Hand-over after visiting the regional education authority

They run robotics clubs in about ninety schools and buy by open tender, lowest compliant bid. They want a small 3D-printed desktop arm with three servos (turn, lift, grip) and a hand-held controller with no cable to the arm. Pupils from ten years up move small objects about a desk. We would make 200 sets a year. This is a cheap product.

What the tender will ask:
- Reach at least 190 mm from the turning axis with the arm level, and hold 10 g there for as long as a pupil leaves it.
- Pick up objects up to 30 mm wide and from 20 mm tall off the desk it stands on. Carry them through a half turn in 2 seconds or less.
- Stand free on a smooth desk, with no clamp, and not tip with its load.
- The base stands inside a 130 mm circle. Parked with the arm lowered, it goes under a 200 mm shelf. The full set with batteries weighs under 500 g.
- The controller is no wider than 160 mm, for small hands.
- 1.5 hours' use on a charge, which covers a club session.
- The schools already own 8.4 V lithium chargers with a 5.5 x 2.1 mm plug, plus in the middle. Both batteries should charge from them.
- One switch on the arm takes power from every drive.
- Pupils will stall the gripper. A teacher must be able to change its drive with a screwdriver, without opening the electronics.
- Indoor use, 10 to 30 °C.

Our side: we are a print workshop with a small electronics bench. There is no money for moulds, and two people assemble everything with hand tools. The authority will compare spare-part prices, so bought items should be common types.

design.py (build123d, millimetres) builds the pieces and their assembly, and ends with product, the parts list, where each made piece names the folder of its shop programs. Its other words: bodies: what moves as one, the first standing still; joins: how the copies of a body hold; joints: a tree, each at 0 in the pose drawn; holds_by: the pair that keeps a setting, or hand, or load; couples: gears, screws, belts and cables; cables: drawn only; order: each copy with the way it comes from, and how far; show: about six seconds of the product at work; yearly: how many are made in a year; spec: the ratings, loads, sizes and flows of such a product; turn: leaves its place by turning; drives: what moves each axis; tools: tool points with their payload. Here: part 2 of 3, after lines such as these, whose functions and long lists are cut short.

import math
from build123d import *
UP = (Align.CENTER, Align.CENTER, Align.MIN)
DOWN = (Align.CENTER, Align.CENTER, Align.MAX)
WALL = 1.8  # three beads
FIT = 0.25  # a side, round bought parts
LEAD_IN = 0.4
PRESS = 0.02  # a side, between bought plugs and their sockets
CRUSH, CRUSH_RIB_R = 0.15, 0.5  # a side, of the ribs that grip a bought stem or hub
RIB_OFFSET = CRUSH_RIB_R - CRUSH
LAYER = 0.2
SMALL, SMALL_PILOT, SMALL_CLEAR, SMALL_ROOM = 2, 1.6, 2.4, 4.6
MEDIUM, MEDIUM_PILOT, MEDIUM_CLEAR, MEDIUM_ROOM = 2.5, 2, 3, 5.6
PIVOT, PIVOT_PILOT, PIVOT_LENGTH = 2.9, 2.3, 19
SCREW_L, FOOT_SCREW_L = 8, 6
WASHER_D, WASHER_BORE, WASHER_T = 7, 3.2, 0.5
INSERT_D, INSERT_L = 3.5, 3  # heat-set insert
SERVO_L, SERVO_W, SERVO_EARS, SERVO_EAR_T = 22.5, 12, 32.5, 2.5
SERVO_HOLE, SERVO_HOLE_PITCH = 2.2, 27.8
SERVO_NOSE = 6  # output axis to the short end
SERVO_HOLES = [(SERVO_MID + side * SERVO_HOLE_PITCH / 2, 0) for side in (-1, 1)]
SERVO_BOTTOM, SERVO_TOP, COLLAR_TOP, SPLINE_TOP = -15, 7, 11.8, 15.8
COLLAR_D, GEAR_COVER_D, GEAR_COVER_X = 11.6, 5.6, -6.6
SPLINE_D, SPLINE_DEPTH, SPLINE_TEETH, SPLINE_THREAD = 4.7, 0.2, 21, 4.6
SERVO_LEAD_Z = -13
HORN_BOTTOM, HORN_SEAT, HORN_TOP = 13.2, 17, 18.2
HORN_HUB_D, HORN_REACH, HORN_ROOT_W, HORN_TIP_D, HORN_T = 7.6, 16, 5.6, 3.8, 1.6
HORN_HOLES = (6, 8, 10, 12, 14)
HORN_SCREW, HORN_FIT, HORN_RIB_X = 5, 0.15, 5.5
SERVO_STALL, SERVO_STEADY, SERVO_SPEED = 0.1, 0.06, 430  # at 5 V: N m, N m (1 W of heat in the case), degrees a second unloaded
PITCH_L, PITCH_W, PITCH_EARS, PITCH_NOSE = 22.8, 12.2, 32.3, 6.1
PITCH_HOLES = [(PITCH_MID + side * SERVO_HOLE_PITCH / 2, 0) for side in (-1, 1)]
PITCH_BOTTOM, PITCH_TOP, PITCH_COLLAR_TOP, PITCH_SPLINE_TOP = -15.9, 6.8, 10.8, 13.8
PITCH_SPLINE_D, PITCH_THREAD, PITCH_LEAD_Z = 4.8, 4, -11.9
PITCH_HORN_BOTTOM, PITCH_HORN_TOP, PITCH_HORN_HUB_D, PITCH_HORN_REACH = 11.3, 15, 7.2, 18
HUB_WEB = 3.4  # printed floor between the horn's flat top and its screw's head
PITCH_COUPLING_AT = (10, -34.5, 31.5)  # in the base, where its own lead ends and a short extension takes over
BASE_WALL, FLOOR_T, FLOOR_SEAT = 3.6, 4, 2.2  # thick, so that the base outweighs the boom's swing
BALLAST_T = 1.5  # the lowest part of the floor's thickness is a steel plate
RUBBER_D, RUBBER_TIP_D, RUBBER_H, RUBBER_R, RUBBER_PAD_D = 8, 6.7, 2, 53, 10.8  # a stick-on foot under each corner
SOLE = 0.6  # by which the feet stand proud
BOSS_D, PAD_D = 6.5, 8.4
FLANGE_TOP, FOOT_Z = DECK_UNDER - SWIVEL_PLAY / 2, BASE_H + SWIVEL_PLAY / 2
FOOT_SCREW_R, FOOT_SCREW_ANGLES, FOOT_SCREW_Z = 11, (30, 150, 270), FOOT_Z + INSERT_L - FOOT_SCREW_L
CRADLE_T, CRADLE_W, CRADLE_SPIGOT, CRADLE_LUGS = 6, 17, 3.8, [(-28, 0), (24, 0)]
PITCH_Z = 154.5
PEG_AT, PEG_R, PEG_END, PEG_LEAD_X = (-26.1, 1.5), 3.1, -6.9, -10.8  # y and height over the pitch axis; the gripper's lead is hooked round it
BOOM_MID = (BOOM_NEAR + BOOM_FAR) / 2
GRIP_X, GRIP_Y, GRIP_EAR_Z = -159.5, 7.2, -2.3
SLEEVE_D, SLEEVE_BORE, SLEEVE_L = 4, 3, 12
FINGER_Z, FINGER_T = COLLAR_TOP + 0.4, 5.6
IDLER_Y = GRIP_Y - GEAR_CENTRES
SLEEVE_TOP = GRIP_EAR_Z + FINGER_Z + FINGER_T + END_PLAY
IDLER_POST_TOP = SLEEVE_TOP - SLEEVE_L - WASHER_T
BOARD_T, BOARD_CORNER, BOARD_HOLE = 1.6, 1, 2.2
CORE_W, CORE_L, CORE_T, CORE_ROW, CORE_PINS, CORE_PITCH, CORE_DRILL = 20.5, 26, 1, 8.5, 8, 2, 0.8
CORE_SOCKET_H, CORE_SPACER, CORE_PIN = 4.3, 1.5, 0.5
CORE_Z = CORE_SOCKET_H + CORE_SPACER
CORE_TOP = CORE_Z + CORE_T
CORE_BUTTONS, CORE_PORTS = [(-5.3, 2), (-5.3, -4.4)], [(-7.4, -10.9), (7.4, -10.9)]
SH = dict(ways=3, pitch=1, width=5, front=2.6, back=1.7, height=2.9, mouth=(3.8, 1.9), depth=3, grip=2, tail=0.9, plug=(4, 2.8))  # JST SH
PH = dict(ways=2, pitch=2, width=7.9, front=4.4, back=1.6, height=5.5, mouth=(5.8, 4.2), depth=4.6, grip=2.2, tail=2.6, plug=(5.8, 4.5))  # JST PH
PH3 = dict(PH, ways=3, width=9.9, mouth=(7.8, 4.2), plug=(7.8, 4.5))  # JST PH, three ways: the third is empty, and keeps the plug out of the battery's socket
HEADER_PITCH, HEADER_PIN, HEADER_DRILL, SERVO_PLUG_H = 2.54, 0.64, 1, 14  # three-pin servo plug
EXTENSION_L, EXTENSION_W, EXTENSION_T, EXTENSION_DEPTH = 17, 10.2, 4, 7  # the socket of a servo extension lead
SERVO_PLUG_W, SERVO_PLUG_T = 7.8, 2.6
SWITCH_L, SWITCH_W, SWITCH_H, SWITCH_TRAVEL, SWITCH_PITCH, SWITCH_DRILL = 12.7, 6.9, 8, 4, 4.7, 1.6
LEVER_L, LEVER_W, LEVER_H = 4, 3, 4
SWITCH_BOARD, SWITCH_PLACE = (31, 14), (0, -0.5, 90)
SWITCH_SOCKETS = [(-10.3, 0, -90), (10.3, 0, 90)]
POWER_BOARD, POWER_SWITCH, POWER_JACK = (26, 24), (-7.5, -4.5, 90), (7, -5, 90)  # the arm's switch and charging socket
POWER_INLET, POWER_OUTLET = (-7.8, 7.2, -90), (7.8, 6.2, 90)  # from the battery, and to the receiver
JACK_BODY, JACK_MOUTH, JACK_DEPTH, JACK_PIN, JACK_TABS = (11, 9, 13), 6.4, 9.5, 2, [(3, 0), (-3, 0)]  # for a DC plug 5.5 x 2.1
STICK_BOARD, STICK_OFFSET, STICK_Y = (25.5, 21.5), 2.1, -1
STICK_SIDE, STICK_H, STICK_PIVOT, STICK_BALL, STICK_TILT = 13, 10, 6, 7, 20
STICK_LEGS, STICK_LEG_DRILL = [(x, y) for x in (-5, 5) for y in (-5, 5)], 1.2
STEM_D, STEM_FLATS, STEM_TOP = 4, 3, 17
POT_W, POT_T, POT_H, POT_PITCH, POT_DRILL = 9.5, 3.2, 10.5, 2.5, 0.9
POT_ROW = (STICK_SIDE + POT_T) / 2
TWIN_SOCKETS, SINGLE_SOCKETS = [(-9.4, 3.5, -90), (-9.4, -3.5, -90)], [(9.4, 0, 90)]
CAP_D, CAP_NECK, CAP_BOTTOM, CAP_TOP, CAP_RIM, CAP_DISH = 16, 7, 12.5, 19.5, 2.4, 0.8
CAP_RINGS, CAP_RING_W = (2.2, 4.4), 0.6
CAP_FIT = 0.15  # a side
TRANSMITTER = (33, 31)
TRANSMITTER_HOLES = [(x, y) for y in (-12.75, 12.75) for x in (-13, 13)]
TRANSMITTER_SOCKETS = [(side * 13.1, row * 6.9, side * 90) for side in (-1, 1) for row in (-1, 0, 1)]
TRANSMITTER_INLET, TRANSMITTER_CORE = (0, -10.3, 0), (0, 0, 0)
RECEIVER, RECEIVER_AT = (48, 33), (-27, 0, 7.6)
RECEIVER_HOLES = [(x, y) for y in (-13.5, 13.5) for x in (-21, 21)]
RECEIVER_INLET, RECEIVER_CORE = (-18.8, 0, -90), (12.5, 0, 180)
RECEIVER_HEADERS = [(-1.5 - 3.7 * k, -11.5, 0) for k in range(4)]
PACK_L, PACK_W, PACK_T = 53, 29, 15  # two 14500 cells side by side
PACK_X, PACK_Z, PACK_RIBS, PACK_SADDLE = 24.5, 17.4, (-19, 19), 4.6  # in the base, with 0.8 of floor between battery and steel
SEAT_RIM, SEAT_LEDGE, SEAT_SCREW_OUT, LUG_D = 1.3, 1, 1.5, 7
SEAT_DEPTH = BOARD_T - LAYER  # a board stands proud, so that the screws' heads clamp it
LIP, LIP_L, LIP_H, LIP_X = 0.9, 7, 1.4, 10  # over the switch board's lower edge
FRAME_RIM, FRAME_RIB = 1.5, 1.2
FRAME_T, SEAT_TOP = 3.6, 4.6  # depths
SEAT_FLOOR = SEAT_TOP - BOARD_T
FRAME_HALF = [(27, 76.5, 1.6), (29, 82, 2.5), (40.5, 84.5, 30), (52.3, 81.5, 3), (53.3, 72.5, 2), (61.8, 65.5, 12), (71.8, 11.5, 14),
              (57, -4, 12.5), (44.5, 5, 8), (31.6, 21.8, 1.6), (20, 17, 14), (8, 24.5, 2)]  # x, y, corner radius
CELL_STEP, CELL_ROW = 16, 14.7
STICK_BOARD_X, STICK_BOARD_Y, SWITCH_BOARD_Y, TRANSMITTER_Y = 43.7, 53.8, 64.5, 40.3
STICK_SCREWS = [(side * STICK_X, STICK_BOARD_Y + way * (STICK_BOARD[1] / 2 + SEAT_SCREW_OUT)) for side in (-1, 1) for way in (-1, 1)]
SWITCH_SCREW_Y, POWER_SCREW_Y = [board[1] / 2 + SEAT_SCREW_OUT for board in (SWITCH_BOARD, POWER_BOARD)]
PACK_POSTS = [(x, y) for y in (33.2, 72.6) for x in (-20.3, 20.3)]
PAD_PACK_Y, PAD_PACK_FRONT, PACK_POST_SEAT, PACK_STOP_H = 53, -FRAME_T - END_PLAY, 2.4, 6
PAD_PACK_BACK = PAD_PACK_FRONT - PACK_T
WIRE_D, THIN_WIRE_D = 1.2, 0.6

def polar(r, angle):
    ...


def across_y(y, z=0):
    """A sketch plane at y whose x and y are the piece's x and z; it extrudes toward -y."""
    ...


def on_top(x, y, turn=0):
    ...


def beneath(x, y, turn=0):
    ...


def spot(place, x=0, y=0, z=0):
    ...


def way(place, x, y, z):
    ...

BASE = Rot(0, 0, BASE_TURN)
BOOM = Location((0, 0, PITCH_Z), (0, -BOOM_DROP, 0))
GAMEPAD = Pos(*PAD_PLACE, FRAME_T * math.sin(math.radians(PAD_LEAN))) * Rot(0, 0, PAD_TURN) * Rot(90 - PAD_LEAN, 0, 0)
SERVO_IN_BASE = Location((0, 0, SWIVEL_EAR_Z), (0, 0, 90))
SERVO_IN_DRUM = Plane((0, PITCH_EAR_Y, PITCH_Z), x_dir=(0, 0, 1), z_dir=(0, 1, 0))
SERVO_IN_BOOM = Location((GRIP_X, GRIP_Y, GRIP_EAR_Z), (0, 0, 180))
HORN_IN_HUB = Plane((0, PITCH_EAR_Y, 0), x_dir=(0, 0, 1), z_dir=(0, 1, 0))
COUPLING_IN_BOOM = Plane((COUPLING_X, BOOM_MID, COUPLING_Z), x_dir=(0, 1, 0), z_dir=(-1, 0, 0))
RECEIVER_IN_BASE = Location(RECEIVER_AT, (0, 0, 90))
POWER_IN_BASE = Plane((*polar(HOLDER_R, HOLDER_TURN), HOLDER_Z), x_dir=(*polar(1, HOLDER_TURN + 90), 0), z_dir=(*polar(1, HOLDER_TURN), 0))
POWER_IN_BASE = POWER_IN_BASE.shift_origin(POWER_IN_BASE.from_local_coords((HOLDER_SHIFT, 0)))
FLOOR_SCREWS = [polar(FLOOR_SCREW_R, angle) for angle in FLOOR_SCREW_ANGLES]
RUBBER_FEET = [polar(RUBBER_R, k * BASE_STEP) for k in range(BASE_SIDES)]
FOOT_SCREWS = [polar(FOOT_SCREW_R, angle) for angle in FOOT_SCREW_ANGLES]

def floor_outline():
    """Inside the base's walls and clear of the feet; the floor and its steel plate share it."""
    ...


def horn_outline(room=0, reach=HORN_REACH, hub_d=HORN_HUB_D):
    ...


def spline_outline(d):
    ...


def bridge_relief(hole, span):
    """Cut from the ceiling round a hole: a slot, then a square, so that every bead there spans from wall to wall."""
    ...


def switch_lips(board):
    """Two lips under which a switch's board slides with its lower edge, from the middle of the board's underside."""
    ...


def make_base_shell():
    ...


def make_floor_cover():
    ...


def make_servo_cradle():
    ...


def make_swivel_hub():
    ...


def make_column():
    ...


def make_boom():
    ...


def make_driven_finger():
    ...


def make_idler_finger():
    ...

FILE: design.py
# Printed pieces of the gamepad

def gamepad_outline():
    corners = [(-x, y, r) for x, y, r in FRAME_HALF] + FRAME_HALF[::-1]
    with BuildSketch() as outline:
        Polygon(*[(x, y) for x, y, _ in corners], align=None)
        for x, y, radius in corners:
            fillet(outline.vertices().sort_by_distance((x, y, 0))[0], radius)
    return outline.sketch


def make_gamepad_frame():
    seats = [((-STICK_BOARD_X, STICK_BOARD_Y), STICK_BOARD), ((STICK_BOARD_X, STICK_BOARD_Y), STICK_BOARD), ((0, SWITCH_BOARD_Y), SWITCH_BOARD), ((0, TRANSMITTER_Y), TRANSMITTER)]
    seat_screws = [*STICK_SCREWS, (0, SWITCH_BOARD_Y + SWITCH_SCREW_Y)]
    board_screws = [(x, y + TRANSMITTER_Y) for x, y in TRANSMITTER_HOLES[:2]]
    row = CELL_STEP * 2 / math.sqrt(3)
    outline = gamepad_outline()
    pockets = [*seats[:2], ((0, SWITCH_BOARD_Y + LIP / 2), (SWITCH_BOARD[0], SWITCH_BOARD[1] + LIP)), seats[3]]  # the switch board slides under its lips
    with BuildSketch() as raised:
        for at, (width, height) in pockets:
            with Locations(at):
                RectangleRounded(width + 2 * (FIT + SEAT_RIM), height + 2 * (FIT + SEAT_RIM), 2)
        with Locations(*seat_screws, *PACK_POSTS):
            Circle(LUG_D / 2)
    with BuildSketch() as cells:
        with Locations(*[(CELL_STEP * i, CELL_ROW + row * (k + (0 if i % 2 else 0.5))) for i in range(-4, 5) for k in range(-1, 5)]):
            RegularPolygon((row - FRAME_RIB) / 2, 6, major_radius=False)
        add(offset(outline, -FRAME_RIM, mode=Mode.PRIVATE), mode=Mode.INTERSECT)
        add(raised.sketch, mode=Mode.SUBTRACT)
    with BuildPart() as frame:
        extrude(outline, amount=FRAME_T, dir=(0, 0, -1))
        extrude([cell for cell in cells.faces() if cell.area > 3], amount=FRAME_T, dir=(0, 0, -1), mode=Mode.SUBTRACT)
        with BuildSketch(Plane.XY.offset(-FRAME_T)):
            add(raised.sketch)
        extrude(amount=FRAME_T + SEAT_FLOOR + SEAT_DEPTH)
        for at, (width, height) in pockets:
            with BuildSketch(Plane.XY.offset(SEAT_FLOOR)):
                with Locations(at):
                    RectangleRounded(width + 2 * FIT, height + 2 * FIT, BOARD_CORNER)
            extrude(amount=BOARD_T, mode=Mode.SUBTRACT)
        with BuildSketch(Plane.XY.offset(SEAT_FLOOR)):  # windows behind the boards
            for at, (width, height) in seats:
                with Locations(at):
                    RectangleRounded(width - 2 * SEAT_LEDGE, height - 2 * SEAT_LEDGE, BOARD_CORNER)
            with Locations(*board_screws):
                Circle(BOSS_D / 2, mode=Mode.SUBTRACT)
            with Locations((0, SWITCH_BOARD_Y + SWITCH_PLACE[1])):
                Rectangle(4, SWITCH_L)
        extrude(amount=-FRAME_T - SEAT_FLOOR, mode=Mode.SUBTRACT)
        with Locations((0, SWITCH_BOARD_Y, SEAT_FLOOR)):
            add(switch_lips(SWITCH_BOARD))
        # Gaps in the rims for the plugs behind the boards
        with Locations((0, TRANSMITTER_Y - TRANSMITTER[1] / 2)):
            Box(PH["width"] + 2, 10, 2 * SEAT_TOP + 1, mode=Mode.SUBTRACT)
        for side, sockets in ((-1, TWIN_SOCKETS), (1, SINGLE_SOCKETS)):
            with Locations((side * (STICK_BOARD_X + STICK_BOARD[0] / 2 + 1), STICK_BOARD_Y, SEAT_FLOOR - SH["height"] - 0.4)):
                Box(7, 2 * sockets[0][1] + SH["width"] + 1.6, SEAT_TOP + FRAME_T, align=UP, mode=Mode.SUBTRACT)
        with Locations(*[(x, y, SEAT_TOP) for x, y in seat_screws]):
            Hole(MEDIUM_PILOT / 2)
            Box(MEDIUM_CLEAR, 2 * SEAT_SCREW_OUT, BOARD_T, align=DOWN, mode=Mode.SUBTRACT)
        with Locations(*PACK_POSTS):
            Hole(MEDIUM_PILOT / 2)
        with Locations(*board_screws):
            Hole(SMALL_PILOT / 2)
    return frame.part


def make_battery_cradle():
    back = PAD_PACK_BACK - WALL
    with BuildPart() as cradle:
        with BuildSketch(Plane.XY.offset(back)):
            with Locations((0, PAD_PACK_Y)):
                RectangleRounded(2 * PACK_POSTS[1][0], PACK_W + 2 * (FIT + WALL), 1)
                RectangleRounded(PACK_L + 2 * (FIT + WALL), PACK_W / 2, 1)
        extrude(amount=WALL + PACK_STOP_H)
        with Locations(*[(x, y, back) for x, y in PACK_POSTS[:2]]):
            Cylinder(PAD_D / 2, -FRAME_T - back, align=UP)
        wall, seat = PAD_PACK_Y + PACK_W / 2 + FIT + WALL, -FRAME_T - PACK_POST_SEAT
        for x, y in PACK_POSTS[2:]:  # the upper ears stand on two gussets each
            with BuildSketch(Plane.YZ.offset(x)):
                top = y + LUG_D / 2
                Polygon((wall - WALL, back), (wall, back), (wall, seat - top + wall), (top, seat), (top, -FRAME_T), (wall - WALL, -FRAME_T), align=None)
            extrude(amount=PAD_D / 2, both=True)
            with Locations((x, wall, seat)):
                Box(MEDIUM_ROOM, LUG_D, PACK_T, align=(Align.CENTER, Align.MIN, Align.MAX), mode=Mode.SUBTRACT)
        with Locations((0, PAD_PACK_Y, PAD_PACK_BACK)):
            Box(PACK_L + 2 * FIT, PACK_W + 2 * FIT, PACK_T, align=UP, mode=Mode.SUBTRACT)
        with Locations((0, PAD_PACK_Y, back)):  # window to push the battery out
            Box(PACK_L / 2, PACK_W / 2, WALL, align=UP, mode=Mode.SUBTRACT)
        with Locations(*PACK_POSTS):
            Hole(MEDIUM_CLEAR / 2)
        with Locations(*[(x, y, seat) for x, y in PACK_POSTS[:2]]):
            Cylinder(MEDIUM_ROOM / 2, seat - back, align=DOWN, mode=Mode.SUBTRACT)
        with Locations(*[(x, y, seat) for x, y in PACK_POSTS]):
            add(bridge_relief(MEDIUM_CLEAR, MEDIUM_ROOM), mode=Mode.SUBTRACT)
    return cradle.part


def stem_outline(room=0):
    with BuildSketch() as stem:
        Circle(STEM_D / 2 + room)
        Rectangle(2 * STEM_D, STEM_FLATS + 2 * room, mode=Mode.INTERSECT)
    return stem.sketch


def make_stick_cap():
    with BuildPart() as cap:
        with BuildSketch(Plane.XZ) as section:
            with BuildLine():
                rim = (CAP_D / 2 - 1.6, CAP_TOP)
                Polyline((0, CAP_TOP - CAP_DISH), (0, CAP_BOTTOM), (CAP_NECK / 2, CAP_BOTTOM), (CAP_D / 2, CAP_TOP - CAP_RIM), (CAP_D / 2, CAP_TOP), rim)
                TangentArc((0, CAP_TOP - CAP_DISH), rim, tangent=(1, 0))
            make_face()
            fillet(section.vertices().sort_by_distance((CAP_D / 2, CAP_TOP, 0))[0], 1)
        revolve(axis=Axis.Z)
        for r in CAP_RINGS:  # in the dish
            with BuildSketch(Plane.XY.offset(CAP_TOP)):
                Circle(r + CAP_RING_W / 2)
                Circle(r - CAP_RING_W / 2, mode=Mode.SUBTRACT)
            extrude(amount=CAP_DISH * ((r / rim[0]) ** 2 - 1) - LAYER, mode=Mode.SUBTRACT)
        with BuildSketch(Plane.XY.offset(CAP_BOTTOM)):  # four ribs crush on the stem's flats
            add(stem_outline(CAP_FIT))
            with GridLocations(1.6, STEM_FLATS + 2 * RIB_OFFSET, 2, 2):
                Circle(CRUSH_RIB_R, mode=Mode.SUBTRACT)
        extrude(amount=STEM_TOP - CAP_BOTTOM, mode=Mode.SUBTRACT)
        with Locations((0, 0, CAP_BOTTOM)):
            Cone(STEM_D / 2 + LEAD_IN, 1, 1.4, align=UP, mode=Mode.SUBTRACT)
    return cap.part


# Cut from steel sheet

def make_ballast_plate():
    with BuildPart() as plate:
        with BuildSketch(Plane.XY.offset(SOLE)):
            add(floor_outline())
            with Locations(*FLOOR_SCREWS):
                Circle(MEDIUM_ROOM / 2, mode=Mode.SUBTRACT)
            with Locations(*[spot(RECEIVER_IN_BASE, x, y)[:2] for x, y in RECEIVER_HOLES]):  # room for the tips of the receiver's screws
                Circle(SMALL_CLEAR / 2, mode=Mode.SUBTRACT)
        extrude(amount=BALLAST_T, dir=(0, 0, 1))
    return plate.part


# Circuit boards, bare

def core_pins(place):
    return [spot(on_top(*place), x, (k - (CORE_PINS - 1) / 2) * -CORE_PITCH)[:2] for x in (-CORE_ROW, CORE_ROW) for k in range(CORE_PINS)]


def pin_row(place, pitch):
    return [spot(on_top(*place), k * pitch, 0)[:2] for k in (-1, 0, 1)]


def stick_place(side):
    """The stick on its board; side is -1 on the left of the gamepad."""
    return -side * STICK_OFFSET, STICK_Y


def pot_places(side):
    x, y = stick_place(side)
    return [(x, y + POT_ROW, 0), (x + POT_ROW, y, -90)][:2 if side < 0 else 1]


def bare_board(size, *holes):
    with BuildPart() as board:
        with BuildSketch():
            RectangleRounded(*size, BOARD_CORNER)
            for d, places in holes:
                with Locations(*places):
                    Circle(d / 2, mode=Mode.SUBTRACT)
        extrude(amount=BOARD_T)
    return board.part


def make_receiver_board():
    header_pins = [pin for x, y, _ in RECEIVER_HEADERS for pin in pin_row((x, y, 90), HEADER_PITCH)]
    return bare_board(RECEIVER, (BOARD_HOLE, RECEIVER_HOLES), (CORE_DRILL, core_pins(RECEIVER_CORE)), (HEADER_DRILL, header_pins))


def make_transmitter_board():
    return bare_board(TRANSMITTER, (BOARD_HOLE, TRANSMITTER_HOLES), (CORE_DRILL, core_pins(TRANSMITTER_CORE)))


def make_switch_board():
    return bare_board(SWITCH_BOARD, (SWITCH_DRILL, pin_row(SWITCH_PLACE, SWITCH_PITCH)))


def make_power_board():
    tabs = [spot(on_top(*POWER_JACK), x, y)[:2] for x, y in JACK_TABS]
    return bare_board(POWER_BOARD, (SWITCH_DRILL, pin_row(POWER_SWITCH, SWITCH_PITCH) + tabs))


def stick_board(side):
    x, y = stick_place(side)
    pins = [pin for place in pot_places(side) for pin in pin_row(place, POT_PITCH)]
    return bare_board(STICK_BOARD, (STICK_LEG_DRILL, [(x + u, y + v) for u, v in STICK_LEGS]), (POT_DRILL, pins))


def make_twin_stick_board():
    return stick_board(-1)


def make_single_stick_board():
    return stick_board(1)


# Bought parts

def servo_case(length, width, ears, nose, bottom, top, collar_top, spline_d):
    middle = nose - length / 2
    with BuildPart() as case:
        with BuildSketch(Plane.XY.offset(bottom)):
            with Locations((middle, 0)):
                RectangleRounded(length, width, 0.8)
        extrude(amount=top - bottom)
        chamfer(case.faces().sort_by(Axis.Z)[-1].edges(), 0.4)
        for z in (bottom + 4, -1):  # seams of the three-part case
            with BuildSketch(Plane.XY.offset(z)):
                with Locations((middle, 0)):
                    Rectangle(length + 1, width + 1)
                    RectangleRounded(length - 0.4, width - 0.4, 0.6, mode=Mode.SUBTRACT)
            extrude(amount=0.25, mode=Mode.SUBTRACT)
        with BuildSketch():
            with Locations((middle, 0)):
                RectangleRounded(ears, width, 1.2)
                with GridLocations(SERVO_HOLE_PITCH, 0, 2, 1):
                    Circle(SERVO_HOLE / 2, mode=Mode.SUBTRACT)
        extrude(amount=SERVO_EAR_T)
        with BuildSketch(Plane.XY.offset(top - 1)):
            Circle(COLLAR_D / 2)
            with Locations((GEAR_COVER_X, 0)):
                Circle(GEAR_COVER_D / 2)
        extrude(amount=collar_top - top + 1)
        with Locations((0, 0, collar_top)):
            Hole(spline_d / 2 + 0.05, collar_top - top)
    return case.part


def servo_output(spline_d, case_top, horn_bottom, spline_top, screw, thread):
    with BuildPart() as output:
        with Locations((0, 0, case_top + 0.05)):
            Cylinder(spline_d / 2, horn_bottom - 0.4 - case_top - 0.05, align=UP)
        with BuildSketch(Plane.XY.offset(spline_top)):
            add(spline_outline(spline_d))
        extrude(amount=horn_bottom - 0.4 - spline_top)
        with Locations((0, 0, spline_top)):
            Hole(screw / 2, thread)
    return output.part


def servo_horn(reach, hub_d, bottom, top, spline_d, spline_top, screw):
    with BuildPart() as horn:
        with BuildSketch(Plane.XY.offset(top)):
            add(horn_outline(0, reach, hub_d))
            with Locations(*[(x, 0) for x in HORN_HOLES]):
                Circle(0.5, mode=Mode.SUBTRACT)
        extrude(amount=-HORN_T)
        with Locations((0, 0, bottom)):
            Cylinder(hub_d / 2, top - bottom, align=UP)
        with BuildSketch(Plane.XY.offset(bottom)):
            add(spline_outline(spline_d))
        extrude(amount=spline_top - bottom, mode=Mode.SUBTRACT)
        Hole(screw / 2 + 0.1)
    return horn.part


def make_servo_case():
    return servo_case(SERVO_L, SERVO_W, SERVO_EARS, SERVO_NOSE, SERVO_BOTTOM, SERVO_TOP, COLLAR_TOP, SPLINE_D)


def make_servo_output():
    return servo_output(SPLINE_D, SERVO_TOP, HORN_BOTTOM, SPLINE_TOP, MEDIUM, SPLINE_THREAD)


def make_servo_horn():
    with BuildPart() as horn:
        add(servo_horn(HORN_REACH, HORN_HUB_D, HORN_BOTTOM, HORN_TOP, SPLINE_D, SPLINE_TOP, MEDIUM))
        with Locations((0, 0, HORN_SEAT)):
            Cylinder(2.65, HORN_TOP - HORN_SEAT, align=UP, mode=Mode.SUBTRACT)
    return horn.part


def make_pitch_servo_case():
    return servo_case(PITCH_L, PITCH_W, PITCH_EARS, PITCH_NOSE, PITCH_BOTTOM, PITCH_TOP, PITCH_COLLAR_TOP, PITCH_SPLINE_D)


def make_pitch_servo_output():
    return servo_output(PITCH_SPLINE_D, PITCH_TOP, PITCH_HORN_BOTTOM, PITCH_SPLINE_TOP, SMALL, PITCH_THREAD)


def make_pitch_servo_horn():
    return servo_horn(PITCH_HORN_REACH, PITCH_HORN_HUB_D, PITCH_HORN_BOTTOM, PITCH_HORN_TOP, PITCH_SPLINE_D, PITCH_SPLINE_TOP, SMALL)


def pan_screw(d, length, head_d, head_h, tip_d, tip_l):
    with BuildPart() as screw:
        with BuildSketch(Plane.XZ):
            with BuildLine():
                crown, rim = (0.33 * head_d, head_h), (head_d / 2, 0.45 * head_h)
                Polyline(crown, (0, head_h), (0, -length), (tip_d / 2, -length), (d / 2, tip_l - length), (d / 2, 0), (head_d / 2, 0), rim)
                TangentArc(rim, crown, tangent=(0, 1))
            make_face()
        revolve(axis=Axis.Z)
        with Locations(Location((0, 0, head_h)), Location((0, 0, head_h), (0, 0, 90))):
            Box(0.55 * head_d, 0.14 * head_d, 0.6 * head_h, align=DOWN, mode=Mode.SUBTRACT)
    return screw.part


def make_tapping_screw(d, length):
    return pan_screw(d, length, 1.9 * d, 0.83 * d, 0.2 * d, 0.8 * d)

def make_horn_screw(length):
    return pan_screw(MEDIUM, length, 5, 2.1, 1.9, 0.3)


def make_hub_screw():
    return pan_screw(SMALL, SCREW_L, 4, 1.6, 1.5, 0.25)


def make_pivot_sleeve():
    with BuildPart() as sleeve:
        Cylinder(SLEEVE_D / 2, SLEEVE_L, align=DOWN)
        Hole(SLEEVE_BORE / 2)
    return sleeve.part


def make_pivot_washer():
    with BuildPart() as washer:
        Cylinder(WASHER_D / 2, WASHER_T, align=UP)
        Hole(WASHER_BORE / 2)
    return washer.part


def make_foot_insert():
    with BuildPart() as insert:
        Cylinder(INSERT_D / 2, INSERT_L, align=DOWN)
        Hole(MEDIUM / 2)
    return insert.part


def make_rubber_foot():
    with BuildPart() as foot:
        Cone(RUBBER_TIP_D / 2, RUBBER_D / 2, RUBBER_H, align=DOWN)
    return foot.part


def make_battery():
    with BuildPart() as pack:
        with BuildSketch(Plane.YZ):
            SlotOverall(PACK_W, PACK_T)
        extrude(amount=PACK_L / 2, both=True)
        fillet([edge for end in pack.faces().filter_by(Axis.X) for edge in end.edges()], 1)
    return pack.part


def mouth_outline(kind, press=0):
    """The keyed opening of a JST socket, seen from the plug."""
    width, height = kind["mouth"]
    with BuildSketch() as mouth:
        with Locations((0, kind["height"] / 2)):
            Rectangle(width + 2 * press, height + 2 * press)
        chamfer(mouth.vertices().group_by(Axis.Y)[0], height / 5)
    return mouth.sketch


def make_socket(kind):
    with BuildPart() as socket:
        with BuildSketch(across_y(kind["back"])):
            Rectangle(kind["width"], kind["height"], align=(Align.CENTER, Align.MIN))
        extrude(amount=kind["back"] + kind["front"])
        chamfer(socket.faces().sort_by(Axis.Z)[-1].edges(), 0.25)
        with BuildSketch(across_y(-kind["front"])):
            add(mouth_outline(kind))
        extrude(amount=-kind["depth"], mode=Mode.SUBTRACT)
        with Locations((0, kind["back"] + kind["tail"] / 2)):
            with GridLocations(kind["pitch"], 0, kind["ways"], 1):
                Box(0.3 * kind["pitch"], kind["tail"], 0.3, align=UP)
    return socket.part


def make_plug(kind):
    with BuildPart() as plug:
        with BuildSketch(across_y(-kind["front"])):
            add(mouth_outline(kind, PRESS))
        extrude(amount=-kind["depth"])
        with Locations((0, -kind["front"] - kind["grip"] / 2, kind["height"] / 2)):
            Box(kind["plug"][0], kind["grip"], kind["plug"][1])
    return plug.part


def make_link_socket():
    return make_socket(PH3)


def make_link_plug():
    return make_plug(PH3)


def make_servo_header():
    with BuildPart() as header:
        Box(HEADER_PITCH, 3 * HEADER_PITCH, HEADER_PITCH, align=UP)
        with Locations((0, 0, -3)):
            with GridLocations(0, HEADER_PITCH, 1, 3):
                Box(HEADER_PIN, HEADER_PIN, 3 + HEADER_PITCH + 6, align=UP)
    return header.part


def servo_plug_outline(press=0):
    with BuildSketch() as outline:
        Rectangle(SERVO_PLUG_T - 2 * press, SERVO_PLUG_W - 2 * press)
        chamfer(outline.vertices().group_by(Axis.X)[0], 0.5)
    return outline.sketch


def make_servo_plug():
    with BuildPart() as plug:
        with BuildSketch(Plane.XY.offset(HEADER_PITCH)):
            add(servo_plug_outline())
        extrude(amount=SERVO_PLUG_H)
        with Locations((0, 0, HEADER_PITCH)):
            with GridLocations(0, HEADER_PITCH, 1, 3):
                Box(HEADER_PIN - 2 * PRESS, HEADER_PIN - 2 * PRESS, 7, align=UP, mode=Mode.SUBTRACT)
    return plug.part


def make_extension_socket():
    """A keyed shroud round three pins; its mouth is z = 0."""
    with BuildPart() as socket:
        Box(EXTENSION_T, EXTENSION_W, EXTENSION_L, align=DOWN)
        chamfer(socket.faces().sort_by(Axis.Z)[-1].edges(), 0.3)
        with BuildSketch():
            add(servo_plug_outline(PRESS))
        extrude(amount=-EXTENSION_DEPTH, mode=Mode.SUBTRACT)
        with Locations((0, 0, -EXTENSION_DEPTH)):
            with GridLocations(0, HEADER_PITCH, 1, 3):
                Box(HEADER_PIN, HEADER_PIN, 6, align=UP)
    return socket.part


def make_charging_socket():
    with BuildPart() as jack:
        Box(*JACK_BODY, align=UP)
        chamfer(jack.edges().filter_by(Axis.Z), 0.8)
        with Locations((0, 0, JACK_BODY[2] - JACK_DEPTH)):
            Cylinder(JACK_MOUTH / 2, JACK_DEPTH, align=UP, mode=Mode.SUBTRACT)
            Cylinder(JACK_PIN / 2, JACK_DEPTH - 1.5, align=UP)
        with Locations(*JACK_TABS):
            Box(0.4, 1.2, 3.2, align=DOWN)
    return jack.part


def make_core_socket():
    with BuildPart() as strip:
        Box(CORE_PITCH, CORE_PINS * CORE_PITCH, CORE_SOCKET_H, align=UP)
        with GridLocations(0, CORE_PITCH, 1, CORE_PINS):
            Box(0.25, 0.5, 2.8, align=DOWN)
            with Locations((0, 0, CORE_SOCKET_H)):
                Box(CORE_PIN - 2 * PRESS, CORE_PIN - 2 * PRESS, 4, align=DOWN, mode=Mode.SUBTRACT)
    return strip.part


def make_core_module():
    with BuildPart() as core:
        with BuildSketch(Plane.XY.offset(CORE_Z)):
            RectangleRounded(CORE_W, CORE_L, 1.5)
        extrude(amount=CORE_T)
        with Locations((-CORE_ROW, 0, CORE_Z), (CORE_ROW, 0, CORE_Z)):
            Box(CORE_PITCH, CORE_PINS * CORE_PITCH, CORE_SPACER, align=DOWN)
            with Locations((0, 0, CORE_T + 0.8)):
                with GridLocations(0, CORE_PITCH, 1, CORE_PINS):
                    Box(CORE_PIN, CORE_PIN, 0.8 + CORE_T + CORE_SPACER + 3.5, align=DOWN)
        with Locations((1.2, 1.5, CORE_TOP)):  # radio microcontroller
            Box(5, 5, 0.9, align=UP)
        with Locations((-1.5, -4, CORE_TOP), (-5.3, 8.5, CORE_TOP)):  # regulator and crystal
            Box(1.8, 3, 1, align=UP)
    return core.part


def make_core_usb_socket():
    with BuildPart() as usb:  # USB Type-C
        with BuildSketch(across_y(-CORE_L / 2 - 1, CORE_TOP + 1.6)):
            RectangleRounded(8.94, 3.2, 1.2)
        extrude(amount=-7.3)
        with BuildSketch(across_y(-CORE_L / 2 - 1, CORE_TOP + 1.6)):
            RectangleRounded(8.34, 2.56, 1)
            Rectangle(6.7, 0.7, mode=Mode.SUBTRACT)
        extrude(amount=-6.2, mode=Mode.SUBTRACT)
    return usb.part


def make_core_button():
    with BuildPart() as button:
        Box(3, 4, 1.2, align=UP)
        Cylinder(0.9, 1.8, align=UP)
    return button.part


def make_core_port():
    with BuildPart() as port:
        Box(4, 4, 2, align=UP)
        fillet(port.edges().filter_by(Axis.Z), 0.8)
        with Locations((0, -2, 1)):
            Box(2.4, 5, 1.2, mode=Mode.SUBTRACT)
    return port.part


def make_core_antenna():
    with BuildPart() as antenna:
        with Locations((1, 8.7, CORE_TOP)):
            Box(6, 6, 1.5, align=UP)
    return antenna.part


def make_core_lamp():
    with BuildPart() as lamp:
        with Locations((4, -4.3, CORE_TOP)):
            Box(2.6, 2.6, 1, align=UP)
    return lamp.part


def make_switch_body():
    with BuildPart() as body:
        Box(SWITCH_L - 0.4, SWITCH_W - 0.4, SWITCH_H, align=UP)
        with Locations((0, 0, SWITCH_H)):
            Box(SWITCH_L, SWITCH_W, SWITCH_H - 0.8, align=DOWN)
            Box(LEVER_L + SWITCH_TRAVEL + 0.2, LEVER_W + 0.2, 1, align=DOWN, mode=Mode.SUBTRACT)
        with GridLocations(SWITCH_PITCH, 0, 3, 1):
            Box(1.2, 0.4, 3.2, align=DOWN)
    return body.part


def make_switch_lever():
    with BuildPart() as lever:
        with Locations((SWITCH_TRAVEL / 2, 0, SWITCH_H - 0.95)):
            Box(LEVER_L, LEVER_W, LEVER_H + 0.95, align=UP)
    return lever.part


def make_stick_frame():
    with BuildPart() as frame:
        with BuildSketch():
            RectangleRounded(STICK_SIDE, STICK_SIDE, 0.8)
        extrude(amount=STICK_H)
        with Locations((0, 0, STICK_PIVOT)):
            Sphere(STICK_BALL / 2 + 0.05, mode=Mode.SUBTRACT)
            with Locations((0, 0, 1)):
                Cone(2.7, 5, STICK_H - STICK_PIVOT - 1, align=UP, mode=Mode.SUBTRACT)
        with Locations(*STICK_LEGS):
            Box(0.9, 0.4, 3, align=DOWN)
    return frame.part


def make_stick_lever():
    with BuildPart() as lever:
        with Locations((0, 0, STICK_PIVOT)):
            Sphere(STICK_BALL / 2)
        with BuildSketch(Plane.XY.offset(STICK_PIVOT)):
            add(stem_outline())
        extrude(amount=STEM_TOP - STICK_PIVOT)
    return lever.part


def make_stick_potentiometer():
    with BuildPart() as pot:
        with BuildSketch(across_y(POT_T / 2)) as side:
            Rectangle(POT_W, POT_H, align=(Align.CENTER, Align.MIN))
            fillet(side.vertices().group_by(Axis.Y)[-1], 2)
        extrude(amount=POT_T)
        with GridLocations(POT_PITCH, 0, 3, 1):
            Box(0.6, 0.3, 3, align=DOWN)
    return pot.part


# Where things stand

SERVOS = [BASE * SERVO_IN_BASE, SERVO_IN_DRUM.location, BOOM * SERVO_IN_BOOM]  # swivel, pitch, grip
HORNS = [SERVO_IN_BASE, BOOM * HORN_IN_HUB.location, SERVOS[2] * Rot(0, 0, -90)]
DRIVEN = BOOM * Pos(GRIP_X, GRIP_Y, GRIP_EAR_Z + FINGER_Z)
IDLER = BOOM * Pos(GRIP_X, IDLER_Y, GRIP_EAR_Z + FINGER_Z)
SLEEVE = BOOM * Pos(GRIP_X, IDLER_Y, SLEEVE_TOP)
COUPLING = BOOM * COUPLING_IN_BOOM.location
PITCH_COUPLING = BASE * Plane(PITCH_COUPLING_AT, x_dir=(0, 1, 0), z_dir=(1, 0, 0)).location
COUPLING_PLUG, PITCH_COUPLING_PLUG = [place * Pos(0, 0, -EXTENSION_DEPTH - HEADER_PITCH) for place in (COUPLING, PITCH_COUPLING)]
EAR_HOLES = [SERVO_HOLES, PITCH_HOLES, SERVO_HOLES]
FLIP = Rot(180, 0, 0)
RECEIVER_BOARD = BASE * RECEIVER_IN_BASE
TRANSMITTER_BOARD = GAMEPAD * Pos(0, TRANSMITTER_Y, SEAT_FLOOR)
SWITCH_BOARDS = [BASE * POWER_IN_BASE.location, GAMEPAD * Pos(0, SWITCH_BOARD_Y, SEAT_FLOOR)]  # the arm's power board, and the gamepad's
TWIN_BOARD, SINGLE_BOARD = [GAMEPAD * Pos(side * STICK_BOARD_X, STICK_BOARD_Y, SEAT_FLOOR) for side in (-1, 1)]
STICKS = [TWIN_BOARD * on_top(*stick_place(-1)), SINGLE_BOARD * on_top(*stick_place(1))]
SWITCHES = [board * on_top(*place) for board, place in zip(SWITCH_BOARDS, (POWER_SWITCH, SWITCH_PLACE))]
CORES = [RECEIVER_BOARD * on_top(*RECEIVER_CORE), TRANSMITTER_BOARD * on_top(*TRANSMITTER_CORE)]
PACKS = [BASE * Pos(PACK_X, 0, PACK_Z) * Rot(0, 0, 90) * Rot(90, 0, 0), GAMEPAD * Pos(0, PAD_PACK_Y, PAD_PACK_BACK + PACK_T / 2)]
HEADERS = [RECEIVER_BOARD * on_top(*place) for place in RECEIVER_HEADERS]
LINK_SOCKET = SWITCH_BOARDS[0] * on_top(*POWER_OUTLET)
POWER_SOCKETS = [SWITCH_BOARDS[0] * on_top(*POWER_INLET), RECEIVER_BOARD * on_top(*RECEIVER_INLET),
                 *[SWITCH_BOARDS[1] * on_top(*place) for place in SWITCH_SOCKETS], TRANSMITTER_BOARD * beneath(*TRANSMITTER_INLET)]
SIGNAL_SOCKETS = [*[TRANSMITTER_BOARD * on_top(*place) for place in TRANSMITTER_SOCKETS], *[TWIN_BOARD * beneath(*place) for place in TWIN_SOCKETS],
                  *[SINGLE_BOARD * beneath(*place) for place in SINGLE_SOCKETS]]
PLUGGED = (0, 1, 3, 6, 7, 8)  # the signal sockets that have a lead

X, Y, Z = (1, 0, 0), (0, 1, 0), (0, 0, 1)
WORLD, DRUM = Location(), Pos(0, 0, PITCH_Z)


def run(body, place, *points):
    """A stretch of a lead on one body: points (x, y, z, the way in which its wires lie side by side, and a heading where one is set)."""
    return [(body, Vector(spot(place, x, y, z)), Vector(way(place, *across)), heading and Vector(way(place, *heading[0]))) for x, y, z, across, *heading in points]


def lead(colours, *runs, d=WIRE_D):
    """The wires of a flat lead, side by side; they are one ribbon, and its spare length lies folded in the base"""
    points = [point for stretch in runs for point in stretch]
    wires, last = [[] for _ in colours], None
    for k, (body, at, across, heading) in enumerate(points):
        heading = (heading or (at - points[k - 1][1]).normalized() + (points[k + 1][1] - at).normalized()).normalized()
        across = (across - heading * across.dot(heading)).normalized()
        last = across = -across if last is not None and across.dot(last) < 0 else across
        for n, wire in enumerate(wires):
            wire.append([body, [round(v, 2) for v in at + across * d * (n - (len(colours) - 1) / 2)], [round(v, 3) for v in heading]])
    return [{"d": d, "finish": f"{colour} plastic", "through": wire} for colour, wire in zip(colours, wires)]


def plug_end(socket, kind, leaving):
    return run("base", socket, (0, -kind["front"] - kind["grip"], kind["height"] / 2, X, (0, -1 if leaving else 1, 0)))


def servo_plug_end(body, plug):
    return run(body, plug, (0, 0, HEADER_PITCH + SERVO_PLUG_H, Y, (0, 0, -1)))


def round_peg():
    """The gripper's lead goes over the peg in the drum and comes back under it."""
    r = PEG_R + WIRE_D / 2 + 0.05
    return run("column", DRUM * Pos(PEG_LEAD_X, *PEG_AT), *[(0, *polar(r, a), X, (0, *polar(1, a + 90))) for a in range(90, 271, 45)])


SERVO_COLOURS, POWER_COLOURS, STICK_COLOURS = ("#7a5238", "#e02414", "#ffb81c"), ("#d82020", "black"), ("black",) * 3
LEADS = [
    *lead(SERVO_COLOURS, run("base", SERVOS[0], (SERVO_NOSE, 0, SERVO_LEAD_Z, Y, X)),  # swivel servo
          run("base", BASE, (-2, 13.5, 6.8, (1, 0.6, 0)), (-8, 17.5, 12, Y), (-11, 17, 20.5, Y), (-13, 11.5, 29.5, (1, 1, 0)), (-15.3, 3.5, 31.8, X)), servo_plug_end("base", HEADERS[0])),
    *lead(SERVO_COLOURS, run("column", SERVOS[1], (PITCH_NOSE, 0, PITCH_LEAD_Z, Y, X)),  # pitch servo
          run("column", DRUM, (-1, -26, 12, (3, 3, -1)), (-5, -26, 14.5, (3, 2, 1)), (-9, -25, 12.5, (-1, 4, 0)), (-8, -22, 3.5, (0, 3, -5)), (-8, -18.5, -2, (0, 2, 1)), (-8.5, -10, -8, (4, 3, 7)),
              (-8, -7.5, -17, (1, 1, 0))),
          run("column", WORLD, (-7.8, -7.2, 130, X), (-7.8, -5.8, 85, X), (-7.8, -5.8, 70, X), (-9.3, -10, 60, X), (-3, -17.2, 56.5, (1, 0.8, 1.4))),
          run("base", WORLD, (6, -10.5, 55.5, Z), (15, -2.5, 58, (1, -1, 0)), (22, 2.5, 52, (1, -1, 0)), (24.8, 3.8, 41, (1, -1, 0), (0, 0, -1))),
          run("base", BASE, (28.6, -2.6, 34.4, Z), (35.3, -13, 31.5, Z), (32.5, -25, 30.5, Z)), servo_plug_end("base", PITCH_COUPLING_PLUG)),
    *lead(SERVO_COLOURS, run("base", PITCH_COUPLING, (0, 0, -EXTENSION_L, Y, (0, 0, -1))),  # its extension, with spare so that the floor can be laid aside
          run("base", BASE, (-13, -31, 32, (-1, -1, 1.4)), (-15.5, -22, 32.5, X, Y), (-15.5, -12.2, 32.5, X, Y)), servo_plug_end("base", HEADERS[1])),
    *lead(SERVO_COLOURS, run("boom", BOOM, (GRIP_X - SERVO_NOSE, GRIP_Y, -16, Z, (-0.5, -1, 0)), (-166.8, 1.5, -16.5, Z), (-161, -3.8, -16.5, Z), (-148, -3, -16, Z), (-135, 2.8, -15, Z),  # grip servo
                             (-124, BOOM_MID, -15, (0, 1, 1)), *[(x, BOOM_MID, (-16.5, -6.5)[k % 2], Y, X) for k, x in enumerate(range(-113, -60, 17))], (-53, BOOM_MID, -12.5, (0, 1, -1))),
          servo_plug_end("boom", COUPLING_PLUG)),
    *lead(SERVO_COLOURS, run("boom", COUPLING, (0, 0, -EXTENSION_L, Y, (0, 0, -1))),  # its extension
          run("boom", BOOM, (-13.5, 4, -11, (-1, 0, 1)), (-10, 0.5, -8, (-6, -1, 4))),
          run("column", DRUM, (-7, -6.5, -8.5, (2, 2, -1)), (-15, -14.5, 3, (2, 0, 1))), round_peg(),  # this bow in the drum takes up the whole pitch range
          run("column", DRUM, (-11.5, -19.5, -2.5, (10, 2, 5)), (-11.5, -10.5, -7.5, (2, 1, 0))),
          run("column", WORLD, (-12.6, -6.2, 130, X), (-12.6, -6.2, 118, X), (-12.6, -6.2, 62, X), (-12.6, -11.5, 51, X), (-11, -19, 47, (1, 0, 1)), (-4, -24, 45.5, Z)),
          run("base", WORLD, (7, -20.5, 47.5, (1, -1, 1)), (19.5, -10, 53, (1, -1, 0)), (26.5, 2, 52.5, (1, -1, 0)), (29.3, 9, 41, (1, -1, 0), (0, 0, -1))),
          run("base", BASE, (33.6, 2.2, 34, Z), (39, -10, 28.5, Z), (35.5, -24, 25, Z), (24, -34.5, 25, Z), (5, -38.5, 26, Z), (-11, -35.5, 26, (-1, -1, 1.4)),
              (-15.5, -23, 30.3, X, Y), (-15.5, -13.6, 30.3, X, Y)), servo_plug_end("base", HEADERS[2])),
    *lead(POWER_COLOURS, run("base", BASE, (PACK_X, PACK_L / 2, PACK_Z, (0, 0, -1), Y), (22, 32.5, 18.5, Z), (15, 36.5, 22.5, Z), (10, 42.3, 25, Z)), plug_end(POWER_SOCKETS[0], PH, False)),
    *lead(POWER_COLOURS, plug_end(LINK_SOCKET * Pos(-PH3["pitch"] / 2, 0), PH3, True),  # from ways 1 and 2
          run("base", BASE, (-28, 29.5, 23.5, Z), (-29.5, 19, 25.5, X), (-30, 0, 25.1, X), (-27, -25, 24.1, X), (-27, -32.5, 18.1, X)), plug_end(POWER_SOCKETS[1], PH, False)),
    *lead(POWER_COLOURS, run("base", GAMEPAD, (-PACK_L / 2, 55, -9.5, (0, 0, -1), (-1, 0, 0)), (-33, 54.5, -9.5, Z, (-1, 0, 0)), (-38.5, 60, -9.5, Z, Y), (-33, 65.5, -8.8, (0, 1, 2), (1, 0, 0.3)), (-27.5, 64, -4.5, Y), (-26, 63.5, 0.5, Y)), plug_end(POWER_SOCKETS[2], PH, False)),
    *lead(POWER_COLOURS, plug_end(POWER_SOCKETS[3], PH, True),
          run("base", GAMEPAD, (25.8, 64, 1, Y), (29.5, 66, -8.5, Y), (26, 72.5, -15.5, Z), (17, 74, -16.5, Z), (5, 76, -13, Z), (-10, 73, -14.5, Z), (-22, 73, -17, Z), (-30, 66, -16.5, Z),
              (-31, 52, -15.5, Z), (-29.5, 39, -11.5, Z), (-24, 27.5, -8, Z), (-14, 21.5, -6, Z), (-5, 18.5, -2.5, Z)), plug_end(POWER_SOCKETS[4], PH, False)),
    *lead(STICK_COLOURS, plug_end(SIGNAL_SOCKETS[6], SH, True),
          run("base", GAMEPAD, (-64.5, 57, 1.2, Y), (-68, 54, -4, Z), (-63.5, 48.5, -7.5, Y), (-53.5, 41, -6, (1, 1, 2.4)), (-45, 35, -5.5, (0, -1, 1.7)), (-35, 34.5, -5, Y), (-28, 37.5, -0.5, Y), (-23.5, 39.7, 4.4, Y)),
          plug_end(SIGNAL_SOCKETS[1], SH, False), d=THIN_WIRE_D),
    *lead(STICK_COLOURS, plug_end(SIGNAL_SOCKETS[7], SH, True),
          run("base", GAMEPAD, (-65.5, 49.5, 1.2, Y), (-70, 44, -3.5, Z), (-66.5, 35, -6.2, Z), (-54, 27, -5.5, (0, 1, 1.7)), (-42, 28, -5, Y), (-33, 29.5, -2, Y), (-26, 32.5, 4.8, Y)),
          plug_end(SIGNAL_SOCKETS[0], SH, False), d=THIN_WIRE_D),
    *lead(STICK_COLOURS, plug_end(SIGNAL_SOCKETS[8], SH, True),
          run("base", GAMEPAD, (62.3, 50, 0.6, Z), (61.5, 44.5, -4.5, Z), (58.5, 34, -5.5, (-1, 0, 1.7)), (52, 22.5, -5.5, (1, -1, 0)), (44, 20, -5.5, (1, 1, 0)), (40, 27, -5.5, X), (36.5, 35.5, -5, (1, 1, 0)),
              (30.5, 37.3, -0.5, Y), (25, 34.3, 4.8, Y)),
          plug_end(SIGNAL_SOCKETS[3], SH, False), d=THIN_WIRE_D),
]

if __name__ == "__main__":
    case, output, horn = make_servo_case(), make_servo_output(), make_servo_horn()
    small_screw, cover_screw, foot_screw = make_tapping_screw(SMALL, SCREW_L), make_tapping_screw(MEDIUM, SCREW_L), make_horn_screw(FOOT_SCREW_L)
    horn_screw, foot_insert, rubber_foot = make_horn_screw(HORN_SCREW), make_foot_insert(), make_rubber_foot()
    switch_body, switch_lever, battery, core_port = make_switch_body(), make_switch_lever(), make_battery(), make_core_port()
    stick_frame, stick_lever, potentiometer, stick_cap = make_stick_frame(), make_stick_lever(), make_stick_potentiometer(), make_stick_cap()
    core_socket, core_module, core_usb, core_button = make_core_socket(), make_core_module(), make_core_usb_socket(), make_core_button()
    core_antenna, core_lamp, servo_header, servo_plug = make_core_antenna(), make_core_lamp(), make_servo_header(), make_servo_plug()
    power_socket, power_plug, signal_socket, signal_plug = make_socket(PH), make_plug(PH), make_socket(SH), make_plug(SH)
    extension_socket = make_extension_socket()
    assembly = Compound(children=[
        BASE * make_base_shell(),  # Base shell-1
        BASE * make_floor_cover(),  # Floor cover-1
        BASE * make_ballast_plate(),  # Ballast plate-1
        *[BASE * Pos(x, y, RUBBER_H) * rubber_foot for x, y in RUBBER_FEET],  # Rubber foot
        SERVOS[0] * make_servo_cradle(),  # Servo cradle-1
        Location() * make_swivel_hub(),  # Swivel hub-1
        Location() * make_column(),  # Column-1
        BOOM * make_boom(),  # Boom-1
        DRIVEN * make_driven_finger(),  # Driven finger-1
        IDLER * make_idler_finger(),  # Idler finger-1
        *[place * case for place in SERVOS[::2]],  # Servo case
        *[place * output for place in HORNS[::2]],  # Servo output
        *[place * horn for place in HORNS[::2]],  # Servo horn
        SERVOS[1] * make_pitch_servo_case(),  # Pitch servo case-1
        HORNS[1] * make_pitch_servo_output(),  # Pitch servo output-1
        HORNS[1] * make_pitch_servo_horn(),  # Pitch servo horn-1
        HORNS[1] * Pos(0, 0, PITCH_HORN_TOP + HUB_WEB) * make_hub_screw(),  # Hub screw, thread lock-1
        *[place * Pos(0, 0, HORN_SEAT) * horn_screw for place in HORNS[::2]],  # Horn screw
        *[place * Pos(x, y, SERVO_EAR_T) * small_screw for place, holes in zip(SERVOS, EAR_HOLES) for x, y in holes],  # Small screw
        *[Pos(x, y, FOOT_Z) * FLIP * foot_insert for x, y in FOOT_SCREWS],  # Foot insert
        *[Pos(x, y, FOOT_SCREW_Z) * FLIP * foot_screw for x, y in FOOT_SCREWS],  # Foot screw, thread lock
        BOOM * Pos(GRIP_X, IDLER_Y, IDLER_POST_TOP) * make_pivot_washer(),  # Pivot washer-1
        SLEEVE * make_pivot_sleeve(),  # Pivot sleeve-1
        SLEEVE * make_tapping_screw(PIVOT, PIVOT_LENGTH),  # Pivot screw-1
        *[BASE * Pos(x, y, SOLE + FLOOR_SEAT) * FLIP * cover_screw for x, y in FLOOR_SCREWS],  # Cover screw
        *[SERVOS[0] * Pos(x, y, -CRADLE_T) * FLIP * cover_screw for x, y in CRADLE_LUGS],  # Cover screw
        *[GAMEPAD * Pos(x, y, -FRAME_T - PACK_POST_SEAT) * FLIP * cover_screw for x, y in PACK_POSTS],  # Cover screw
        GAMEPAD * make_gamepad_frame(),  # Gamepad frame-1
        GAMEPAD * make_battery_cradle(),  # Battery cradle-1
        *[place * battery for place in PACKS],  # Battery
        RECEIVER_BOARD * make_receiver_board(),  # Receiver board-1
        TRANSMITTER_BOARD * make_transmitter_board(),  # Transmitter board-1
        SWITCH_BOARDS[0] * make_power_board(),  # Power board-1
        SWITCH_BOARDS[1] * make_switch_board(),  # Switch board-1
        TWIN_BOARD * make_twin_stick_board(),  # Twin stick board-1
        SINGLE_BOARD * make_single_stick_board(),  # Single stick board-1
        *[RECEIVER_BOARD * on_top(x, y) * small_screw for x, y in RECEIVER_HOLES],  # Small screw
        *[TRANSMITTER_BOARD * on_top(x, y) * small_screw for x, y in TRANSMITTER_HOLES[:2]],  # Small screw
        *[place * on_top(0, y) * cover_screw for place, y in zip(SWITCH_BOARDS, (POWER_SCREW_Y, SWITCH_SCREW_Y))],  # Cover screw
        *[GAMEPAD * Pos(x, y, SEAT_TOP) * cover_screw for x, y in STICK_SCREWS],  # Cover screw
        *[place * switch_body for place in SWITCHES],  # Switch body
        *[place * switch_lever for place in SWITCHES],  # Switch lever
        SWITCH_BOARDS[0] * on_top(*POWER_JACK) * make_charging_socket(),  # Charging socket-1
        STICKS[0] * stick_frame,  # Twin stick frame-1
        STICKS[0] * stick_lever,  # Twin stick lever-1
        *[TWIN_BOARD * on_top(*place) * potentiometer for place in pot_places(-1)],  # Twin stick potentiometer
        STICKS[1] * stick_frame,  # Single stick frame-1
        STICKS[1] * stick_lever,  # Single stick lever-1
        *[SINGLE_BOARD * on_top(*place) * potentiometer for place in pot_places(1)],  # Single stick potentiometer
        *[place * stick_cap for place in STICKS],  # Stick cap
        *[place * Pos(x, 0) * core_socket for place in CORES for x in (-CORE_ROW, CORE_ROW)],  # Core socket
        *[place * core_module for place in CORES],  # Core module
        *[place * core_usb for place in CORES],  # Core USB socket
        *[place * Pos(x, y, CORE_TOP) * core_button for place in CORES for x, y in CORE_BUTTONS],  # Core button
        *[place * Pos(x, y, CORE_TOP) * core_port for place in CORES for x, y in CORE_PORTS],  # Core port
        *[place * core_antenna for place in CORES],  # Core antenna
        *[place * core_lamp for place in CORES],  # Core lamp
        *[place * servo_header for place in HEADERS],  # Servo header
        *[place * servo_plug for place in (*HEADERS[:3], COUPLING_PLUG, PITCH_COUPLING_PLUG)],  # Servo plug
        COUPLING * extension_socket,  # Extension socket-1
        PITCH_COUPLING * extension_socket,  # Pitch extension socket-1
        *[place * power_socket for place in POWER_SOCKETS],  # Power socket
        *[place * power_plug for place in POWER_SOCKETS],  # Power plug
        LINK_SOCKET * make_link_socket(),  # Link socket-1
        LINK_SOCKET * make_link_plug(),  # Link plug-1
        *[place * signal_socket for place in SIGNAL_SOCKETS],  # Signal socket
        *[SIGNAL_SOCKETS[k] * signal_plug for k in PLUGGED],  # Signal plug
    ])


def copies(piece, *numbers):
    return [f"{piece}-{n}" for n in numbers]


def put(names, place, direction, travel):
    return {"put": names, "from": way(place, *direction), "travel": travel}


def printed(folder):
    return {"folder": folder, "material": "PLA", "finish": "#1478d8 plastic"}


def bought(name, material, finish, grams, **more):
    return {"bought": name, "material": material, "finish": finish, "grams": grams, **more}


def drive(joint, unit, rated, peak, **limits):
    return {"joint": joint, "by": unit, "rated": rated, "peak": peak, "speed": SERVO_SPEED, **limits}


def core_parts(n):
    return [f"Core module-{n}", f"Core USB socket-{n}", *copies("Core button", 2 * n - 1, 2 * n), *copies("Core port", 2 * n - 1, 2 * n), f"Core antenna-{n}", f"Core lamp-{n}"]


def servo_steps(n, *path):
    """A servo goes into its seat, along a path that lets its lead pass, and a screw through each ear."""
    return [{"put": SERVO_UNITS[n - 1], "path": path}, put(copies("Small screw", 2 * n - 1, 2 * n), SERVOS[n - 1], ABOVE, 30)]


def switch_group(n, bare, *parts):
    board = SWITCH_BOARDS[n - 1]
    return {"group": f"switch {n}", "steps": [{"put": [bare]}, put(list(parts), board, ABOVE, 20), put([f"Switch body-{n}", f"Switch lever-{n}"], board, ABOVE, 20)]}


def under_lips(n):
    return {"put": [f"@switch {n}"], "path": [way(SWITCH_BOARDS[n - 1], 0, LIP - 0.1, 0), way(SWITCH_BOARDS[n - 1], 0, 0, 25)]}


def plug_in(piece, n, socket):
    return put([f"{piece}-{n}"], socket, (0, -1, 0), 6)


ABOVE, BELOW = Z, (0, 0, -1)
SERVO = "hobby servo micro 9 g class, 180 deg, plastic gears, clutch, potentiometer, 5 V, 0.1 N m"
PITCH_SERVO = "hobby servo micro 13 g, 180 deg, metal gears, potentiometer, 5 V, 0.18 N m, 250 mm lead"
SERVO_UNITS = [["Servo case-1", "Servo output-1"], ["Pitch servo case-1", "Pitch servo output-1"], ["Servo case-2", "Servo output-2"]]  # swivel, pitch, grip
CORE = "ESP32-C3 radio core module with USB-C, 2.4 GHz, 3.3 V 0.3 W"
SLIDE_SWITCH = "slide switch SPDT, 12.7 x 6.9, 4 mm travel, lever 4, 3 A"
TWIN_STICK = "thumb stick, two axes, 10k potentiometers, spring centred"
SINGLE_STICK = "thumb stick, one axis, 10k potentiometer, spring centred"

product = {
    "name": "Printed three-servo robot arm with gripper and radio gamepad",
    "yearly": 200,
    "pieces": {
        "Base shell": printed("base_shell"),
        "Floor cover": printed("floor_cover"),
        "Ballast plate": {"folder": "ballast_plate", "material": "zinc steel", "finish": "zinc steel"},
        "Servo cradle": printed("servo_cradle"),
        "Swivel hub": printed("swivel_hub"),
        "Column": printed("column"),
        "Boom": printed("boom"),
        "Driven finger": printed("driven_finger"),
        "Idler finger": printed("idler_finger"),
        "Gamepad frame": printed("gamepad_frame"),
        "Battery cradle": printed("battery_cradle"),
        "Stick cap": printed("stick_cap"),
        "Receiver board": {"folder": "receiver_board", "material": "FR4", "finish": "black plastic"},
        "Transmitter board": {"folder": "transmitter_board", "material": "FR4", "finish": "black plastic"},
        "Power board": {"folder": "power_board", "material": "FR4", "finish": "black plastic"},
        "Switch board": {"folder": "switch_board", "material": "FR4", "finish": "black plastic"},
        "Twin stick board": {"folder": "twin_stick_board", "material": "FR4", "finish": "black plastic"},
        "Single stick board": {"folder": "single_stick_board", "material": "FR4", "finish": "black plastic"},
        "Servo case": bought(SERVO, "ABS", "black plastic", 13),
        "Servo output": bought(SERVO, "acetal (POM)", "white plastic", 0.5,
                               threads=[{"male": False, "d": MEDIUM, "pitch": 0.45, "from": [0, 0, SPLINE_TOP], "to": [0, 0, SPLINE_TOP - SPLINE_THREAD]}]),
        "Servo horn": bought("single-arm horn for a 21-tooth micro spline", "acetal (POM)", "white plastic", 0.4),
        "Pitch servo case": bought(PITCH_SERVO, "PA6", "black plastic", 12.7),
        "Pitch servo output": bought(PITCH_SERVO, "brass", "brass", 0.7,
                                     threads=[{"male": False, "d": SMALL, "pitch": 0.4, "from": [0, 0, PITCH_SPLINE_TOP], "to": [0, 0, PITCH_SPLINE_TOP - PITCH_THREAD]}]),
        "Pitch servo horn": bought("single-arm horn for a 21-tooth micro spline of 4.8", "acetal (POM)", "white plastic", 0.4),
        "Hub screw, thread lock": {"bought": f"ISO7045 M{SMALL}x{SCREW_L}"},
        "Horn screw": {"bought": f"ISO7045 M{MEDIUM}x{HORN_SCREW}"},
        "Foot screw, thread lock": {"bought": f"ISO7045 M{MEDIUM}x{FOOT_SCREW_L}"},
        "Foot insert": {"bought": f"INSERT M{MEDIUM}x{INSERT_L}"},
        "Rubber foot": {"bought": f"FOOT {RUBBER_D}x{RUBBER_H}"},
        "Pivot washer": {"bought": "ISO7089 M3"},
        "Small screw": {"bought": f"TAPPING {SMALL}x{SCREW_L}"},
        "Cover screw": {"bought": f"TAPPING {MEDIUM}x{SCREW_L}"},
        "Pivot screw": {"bought": f"TAPPING {PIVOT}x{PIVOT_LENGTH}"},

        "Pivot sleeve": bought(f"brass spacer sleeve {SLEEVE_D} x {SLEEVE_BORE} x {SLEEVE_L}", "brass", "brass", 0.6),
        "Battery": bought("lithium-ion battery pack 2 x 14500, 7.4 V 0.8 Ah, with a protection board that balances the cells and reads its own thermistor", "lithium-ion cells in a PVC sleeve", "#123fb0 plastic", 40),
        "Switch body": bought(SLIDE_SWITCH, "zinc steel", "zinc steel", 1.8),
        "Switch lever": bought(SLIDE_SWITCH, "acetal (POM)", "black plastic", 0.1),
        "Charging socket": bought("DC socket 5.5 x 2.1, upright, for boards, 2 A", "PA6", "black plastic", 1.3),
        "Twin stick frame": bought(TWIN_STICK, "zinc steel", "zinc steel", 2.5),
        "Twin stick lever": bought(TWIN_STICK, "acetal (POM)", "black plastic", 0.4),
        "Twin stick potentiometer": bought(TWIN_STICK, "PA6", "#f0b020 plastic", 0.4),
        "Single stick frame": bought(SINGLE_STICK, "zinc steel", "zinc steel", 2.5),
        "Single stick lever": bought(SINGLE_STICK, "acetal (POM)", "black plastic", 0.4),
        "Single stick potentiometer": bought(SINGLE_STICK, "PA6", "#109060 plastic", 0.4),
        "Core socket": bought("pin header, female 1x8, 2 mm pitch, 4.3 mm high", "PA6", "black plastic", 0.25),
        "Core module": bought(CORE, "FR4", "#18222a plastic", 2),
        "Core USB socket": bought(CORE, "stainless steel 304", "stainless steel", 0.6),
        "Core button": bought(CORE, "PA6", "#e6e0cc plastic", 0.03),
        "Core port": bought(CORE, "PA6", "#e6e0cc plastic", 0.03),
        "Core antenna": bought(CORE, "ceramic", "#d4dcd8 plastic", 0.1),
        "Core lamp": bought(CORE, "epoxy", "#8cff30 plastic", 0.02),
        "Servo header": bought("pin header 1x3, 2.54 mm pitch, straight, 3 A", "PA6", "black plastic", 0.2),
